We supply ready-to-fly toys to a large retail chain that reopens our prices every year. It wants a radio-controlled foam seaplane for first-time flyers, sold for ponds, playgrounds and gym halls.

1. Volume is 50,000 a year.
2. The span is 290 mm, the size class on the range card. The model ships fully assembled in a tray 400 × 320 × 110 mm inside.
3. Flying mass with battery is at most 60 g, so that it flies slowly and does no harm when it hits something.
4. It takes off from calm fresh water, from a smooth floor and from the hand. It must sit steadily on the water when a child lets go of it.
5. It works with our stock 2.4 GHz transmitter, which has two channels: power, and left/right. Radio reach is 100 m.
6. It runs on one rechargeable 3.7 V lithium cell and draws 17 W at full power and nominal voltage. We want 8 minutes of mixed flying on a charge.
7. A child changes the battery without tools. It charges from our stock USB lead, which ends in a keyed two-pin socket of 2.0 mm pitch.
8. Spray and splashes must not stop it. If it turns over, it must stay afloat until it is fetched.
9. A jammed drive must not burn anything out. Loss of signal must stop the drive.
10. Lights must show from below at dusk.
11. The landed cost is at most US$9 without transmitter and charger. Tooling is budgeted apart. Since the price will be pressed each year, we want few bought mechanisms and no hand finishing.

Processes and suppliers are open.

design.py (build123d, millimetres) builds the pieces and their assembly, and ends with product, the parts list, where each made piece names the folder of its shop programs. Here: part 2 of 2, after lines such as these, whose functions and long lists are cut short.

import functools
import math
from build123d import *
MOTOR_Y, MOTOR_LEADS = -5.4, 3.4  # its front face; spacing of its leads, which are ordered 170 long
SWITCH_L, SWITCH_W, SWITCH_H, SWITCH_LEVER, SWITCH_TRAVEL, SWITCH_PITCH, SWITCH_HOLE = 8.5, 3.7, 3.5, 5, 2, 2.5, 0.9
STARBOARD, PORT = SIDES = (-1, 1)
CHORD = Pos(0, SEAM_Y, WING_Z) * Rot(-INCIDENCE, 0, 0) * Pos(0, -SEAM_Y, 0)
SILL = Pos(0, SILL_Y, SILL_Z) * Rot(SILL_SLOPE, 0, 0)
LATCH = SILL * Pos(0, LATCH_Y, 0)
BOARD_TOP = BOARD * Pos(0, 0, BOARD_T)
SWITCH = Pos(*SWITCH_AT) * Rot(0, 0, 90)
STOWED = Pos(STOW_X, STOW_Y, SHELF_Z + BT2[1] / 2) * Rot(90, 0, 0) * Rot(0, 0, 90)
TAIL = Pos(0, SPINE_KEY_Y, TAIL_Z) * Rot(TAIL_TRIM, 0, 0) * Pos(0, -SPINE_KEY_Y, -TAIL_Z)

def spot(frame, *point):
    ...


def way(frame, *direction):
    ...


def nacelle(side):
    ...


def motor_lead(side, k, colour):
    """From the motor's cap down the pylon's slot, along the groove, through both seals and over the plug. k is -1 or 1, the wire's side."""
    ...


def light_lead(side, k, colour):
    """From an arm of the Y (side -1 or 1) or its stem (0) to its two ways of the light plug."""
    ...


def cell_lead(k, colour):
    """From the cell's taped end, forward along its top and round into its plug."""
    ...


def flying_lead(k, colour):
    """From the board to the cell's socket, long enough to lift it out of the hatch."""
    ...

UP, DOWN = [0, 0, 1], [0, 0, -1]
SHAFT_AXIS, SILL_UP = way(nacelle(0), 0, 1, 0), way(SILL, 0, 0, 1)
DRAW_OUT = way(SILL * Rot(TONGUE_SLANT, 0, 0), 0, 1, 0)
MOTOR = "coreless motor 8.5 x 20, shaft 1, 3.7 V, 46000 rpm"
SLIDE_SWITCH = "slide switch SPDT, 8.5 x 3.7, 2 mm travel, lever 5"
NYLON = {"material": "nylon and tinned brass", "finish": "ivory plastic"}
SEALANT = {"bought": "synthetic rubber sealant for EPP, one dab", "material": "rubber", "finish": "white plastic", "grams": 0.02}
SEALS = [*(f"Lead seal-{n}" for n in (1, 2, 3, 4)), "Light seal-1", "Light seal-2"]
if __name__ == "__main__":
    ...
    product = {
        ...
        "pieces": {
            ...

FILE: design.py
            "Latch key": {"folder": "latch_key", "material": "ASA", "finish": "white plastic"},
            "Control board": {"folder": "control_board", "material": "FR4", "finish": "green"},
            "Motor can": {"bought": MOTOR, "material": "steel, nickel plated", "finish": "nickel", "grams": 5.47},
            "Motor shaft": {"bought": MOTOR, "material": "stainless steel", "finish": "steel", "grams": 0.18},
            "Cell": {"bought": "lithium polymer pouch cell 802040, 8 x 20 x 42, 3.7 V, 500 mAh, 25 C, with 8 A protection board and thermistor, potted in resin",
                     "material": "cell in aluminium foil", "finish": "aluminium", "grams": 12.8},
            "Cell tab": {"bought": "self-adhesive pull tab, 12 x 23 x 0.1", "material": "PET", "finish": "white plastic", "grams": 0.04, "flexible": True},
            "Aerial": {"bought": "insulated wire aerial 0.5 x 31, 2.4 GHz", "material": "copper wire in PVC", "finish": "grey plastic", "grams": 0.02},
            "Lead seal": SEALANT,
            "Light seal": SEALANT,
            "Switch body": {"bought": SLIDE_SWITCH, "material": "zinc steel", "finish": "zinc steel", "grams": 0.24},
            "Switch lever": {"bought": SLIDE_SWITCH, "material": "pom", "finish": "black plastic", "grams": 0.04},
            "Cell socket": {"bought": "BT2.0 in-line socket, 2 pins of 1 mm at 2.0 pitch, 9 A", **NYLON, "grams": 0.2},
            "Cell plug": {"bought": "BT2.0 keyed plug, 2 ways, 9 A", **NYLON, "grams": 0.2},
            "Motor socket": {"bought": "BT2.0 board socket, 2 pins of 1 mm at 2.0 pitch, 9 A", **NYLON, "grams": 0.2},
            "Motor plug": {"bought": "BT2.0 short keyed plug, 2 ways, 9 A", **NYLON, "grams": 0.2},
            "Light socket": {"bought": "1.25 mm board socket, 6 pins, 1 A", **NYLON, "grams": 0.12},
            "Light plug": {"bought": "1.25 mm keyed plug, 6 ways, 1 A", **NYLON, "grams": 0.08},
            "Light strip": {"bought": "sealed LED light strip 40 x 2.2, 3 V, 0.06 W", "material": "LEDs in clear resin", "finish": "clear", "grams": 0.17},
            "Latch screw": {"bought": "TAPPING 1.7x5", "material": "stainless steel 304", "finish": "stainless steel"},
            "Latch washer": {"bought": "ISO7089 M2", "material": "stainless steel 304", "finish": "stainless steel"},
            "Friction ring": {"bought": "ORING 3.5x1", "material": "rubber EPDM"},
        },
        "bodies": {
            "airframe": ["Wing-1"],
            "starboard rotor": ["Motor shaft-1", "Starboard propeller-1"],
            "port rotor": ["Motor shaft-2", "Port propeller-1"],
            "latch": ["Latch key-1", "Friction ring-1", "Latch washer-1", "Latch screw-1"],
            "canopy": ["Canopy-1"],
            "switch": ["Switch lever-1"],
        },
        "joins": [  # the glue is a contact adhesive for EPP, which stays open while the pieces are slid home and bears 120 C
            *[[copy, "Wing-1", "glue"] for copy in ("Pod-1", "Spine-1", "Tail-1", "Hull-1", "Hull-2", "Pylon-1", "Pylon-2", "Light strip-1", "Light strip-2")],
            ["Pod-1", "Spine-1", "glue"], ["Tail-1", "Spine-1", "glue"], ["Latch plate-1", "Spine-1", "glue"],
            ["Light strip-3", "Pod-1", "glue"], ["Control board-1", "Pod-1", "glue"],
            ["Cell tab-1", "Cell-1", "glue"], *[[copy, "Wing-1", "glue"] for copy in SEALS],
            ["Cell-1", "Pod-1", "clamp"],  # only the squeeze of the two foam ribs holds it
            ["Cell socket-1", "Pod-1", "rests"],
            *[[f"Motor holder-{n}", f"Pylon-{n}", "glue"] for n in (1, 2)],
            *[[f"Motor can-{n}", f"Motor holder-{n}", "press"] for n in (1, 2)],
            ["Starboard propeller-1", "Motor shaft-1", "press"], ["Port propeller-1", "Motor shaft-2", "press"],
            *[[copy, "Control board-1", "solder"] for copy in ("Switch body-1", "Aerial-1", "Light socket-1", "Motor socket-1", "Motor socket-2")],
            # The plugs are held by their spring contacts, and pull out by hand
            ["Cell plug-1", "Cell socket-1", "press"], ["Light plug-1", "Light socket-1", "press"],
            *[[f"Motor plug-{n}", f"Motor socket-{n}", "press"] for n in (1, 2)],
        ],
        "joints": [
            {"name": "starboard propeller", "type": "hinge", "on": "airframe", "moves": "starboard rotor", "at": spot(nacelle(STARBOARD), 0, MOTOR_Y, 0), "axis": SHAFT_AXIS},
            {"name": "port propeller", "type": "hinge", "on": "airframe", "moves": "port rotor", "at": spot(nacelle(PORT), 0, MOTOR_Y, 0), "axis": SHAFT_AXIS},
            {"name": "latch", "type": "hinge", "on": "airframe", "moves": "latch", "at": spot(LATCH, 0, 0, 0), "axis": SILL_UP,
             "range": [0, 90], "holds_by": ["Friction ring-1", "Latch plate-1"]},
            # A splash cover, not for immersion. It has no pivot: its tongue rocks in the foam slot and is then drawn out
            {"name": "canopy", "type": "turn-slide", "on": "airframe", "moves": "canopy", "at": spot(SILL, 0, 0, 0), "axis": DRAW_OUT, "about": [1, 0, 0],
             "range": {"turn": [0, 6], "slide": [0, 100]}, "after": {"latch": 90, "canopy.turn": 6}, "comes_out": True, "holds_by": "hand"},
            {"name": "switch", "type": "slide", "on": "airframe", "moves": "switch", "at": spot(BOARD_TOP * SWITCH, 0, 0, SWITCH_H / 2), "axis": [0, 1, 0], "range": [0, SWITCH_TRAVEL]},
        ],
        "stops": [{"joint": "canopy.turn", "at": 0, "between": ["Canopy-1", "Latch plate-1"]},
                  *[{"joint": "latch", "at": angle, "between": ["Latch key-1", "Latch plate-1"]} for angle in (0, 90)]],
        # Direct drive: 0.77 mN m an ampere, 33,000 rpm under load, about 0.3 N of thrust a side; the peak is the board's limit of 5.2 A
        "drives": [{"joint": f"{name} propeller", "by": [f"Motor can-{n}", f"Motor shaft-{n}"], "rated": 0.0015, "peak": 0.004, "speed": 198000, "brake": False}
                   for n, name in ((1, "starboard"), (2, "port"))],
        "balances": True,  # it flies, and floats
        # VBAT: cell, 3.7 V, 4.6 A at full power and held under 7.5 A, by its leads, the 9 A plug and the flying lead to J1
        # +3V0: regulator U4, 40 mA, behind switch SW1, for processor U1, receiver U2 (with the aerial) and gyro U3
        # Starboard motor (anticlockwise from behind): VBAT, Q1 and shunt R12, 2.2 A, by the 9 A plug J2 and the white and black leads
        # Port motor (clockwise): VBAT, Q2 and shunt R13, 2.2 A, by the 9 A plug J3 and the red and blue leads
        # A stalled motor (0.47 ohm) could draw 8.8 A from a full cell: U1 reads each shunt, holds it to 5.2 A, and stops both after 0.2 s above 3.5 A
        # The throttle is ramped over 1 s, so the motors start under these limits and the floats are moving before the full thrust comes
        # Lights: VBAT and Q3, 20 mA a strip on a full cell, by J4 and three thin pairs
        # Stop: with SW1 off, without a signal, or when the cell sags, the gates fall and both motors stop; there are no brakes, encoders or fans
        # Lacquer, 0.05 thick, keeps water off the gates: it covers both faces of the soldered board, but for the switch and the mouths of the sockets
        "cables": [
            *[lead(k, colour) for lead in (cell_lead, flying_lead) for k, colour in ((-1, "black"), (1, "red"))],
            motor_lead(STARBOARD, 1, "black"), motor_lead(STARBOARD, -1, "white"), motor_lead(PORT, 1, "red"), motor_lead(PORT, -1, "blue"),
            *[light_lead(side, k, colour) for side in (-1, 0, 1) for k, colour in ((-1, "white"), (1, "grey"))],
        ],
        # Every lead is laid into an open slot or groove; the plugs are mated from above and behind, before the spine closes the well
        "order": [
            {"put": ["Wing-1"]},
            *[step for n in (1, 2) for step in (
                {"group": f"motor {n}", "steps": [{"put": [f"Motor holder-{n}"]}, {"put": [f"Motor can-{n}", f"Motor shaft-{n}"], "from": SHAFT_AXIS, "travel": 25}]},
                {"group": f"pylon {n}", "steps": [{"put": [f"Pylon-{n}"]}, {"put": [f"@motor {n}"], "from": SHAFT_AXIS, "travel": 20}]},
                {"put": [f"@pylon {n}"], "from": way(nacelle(0), 0, 0, 1), "travel": 20})],
            {"group": "board", "steps": [
                {"put": ["Control board-1"]}, {"put": ["Switch body-1", "Switch lever-1"], "from": UP, "travel": 8},
                {"put": ["Light socket-1", "Motor socket-1", "Motor socket-2", "Aerial-1"], "from": UP, "travel": 8}]},
            {"group": "pod", "steps": [{"put": ["Pod-1"]}, {"put": ["@board"], "from": [0, 1, 0], "travel": 50}]},
            {"put": ["@pod"], "from": way(CHORD, 0, -1, 0), "travel": 70},
            {"put": ["Light strip-1", "Light strip-2", "Light strip-3"], "from": way(CHORD, *DOWN), "travel": 10},
            {"put": ["Light plug-1"], "from": UP, "travel": 15},
            {"put": ["Motor plug-1", "Motor plug-2"], "from": UP, "travel": 15},
            {"put": SEALS, "in_place": "poured"},
            {"put": ["Spine-1"], "from": way(CHORD, 0, 1, 0), "travel": 90},
            {"put": ["Hull-1", "Hull-2"], "from": DOWN, "travel": 15},
            {"put": ["Tail-1"], "from": way(TAIL, *UP), "travel": 40},
            {"put": ["Starboard propeller-1", "Port propeller-1"], "from": SHAFT_AXIS, "travel": 10},
            {"group": "cell", "steps": [{"put": ["Cell-1"]}, {"put": ["Cell tab-1"], "from": [-1, 0, 0], "travel": 15}]},
            {"put": ["@cell"], "from": UP, "travel": 30},
            {"group": "cell connector", "steps": [{"put": ["Cell socket-1"]}, {"put": ["Cell plug-1"], "from": way(STOWED, *UP), "travel": 10}]},
            {"put": ["@cell connector"], "from": UP, "travel": 20},
            {"group": "hatch", "steps": [  # the latched canopy is the jig that places the latch plate for gluing
                {"put": ["Latch plate-1"]}, *[{"put": [copy], "from": SILL_UP, "travel": 10} for copy in ("Friction ring-1", "Latch key-1")],
                *[{"put": [copy], "from": way(SILL, *DOWN), "travel": 8} for copy in ("Latch washer-1", "Latch screw-1")],
                {"put": ["Canopy-1"], "from": way(SILL, 0, -1, 0), "travel": 10}]},
            {"put": ["@hatch"], "turn": {"at": spot(SILL, 0, 0, 0), "axis": [1, 0, 0], "angle": 6}, "from": DRAW_OUT, "travel": 30},
        ],
        "show": [
            {"light": True, "seconds": 0.5},
            {"move": {"starboard propeller": 720, "port propeller": -720}, "seconds": 1},
            {"move": {"starboard propeller": 2520, "port propeller": -2520}, "seconds": 1.5, "steady": True},
            {"move": {"starboard propeller": 3960, "port propeller": -2880}, "seconds": 1, "steady": True},
            {"move": {"starboard propeller": 4320, "port propeller": -4320}, "seconds": 1, "steady": True},
            {"move": {"starboard propeller": 5040, "port propeller": -5040}, "seconds": 1},
        ],
        "spec": {"size": [350, 290, 95], "grams": 51, "volts": 3.7, "watts": 17},
    }
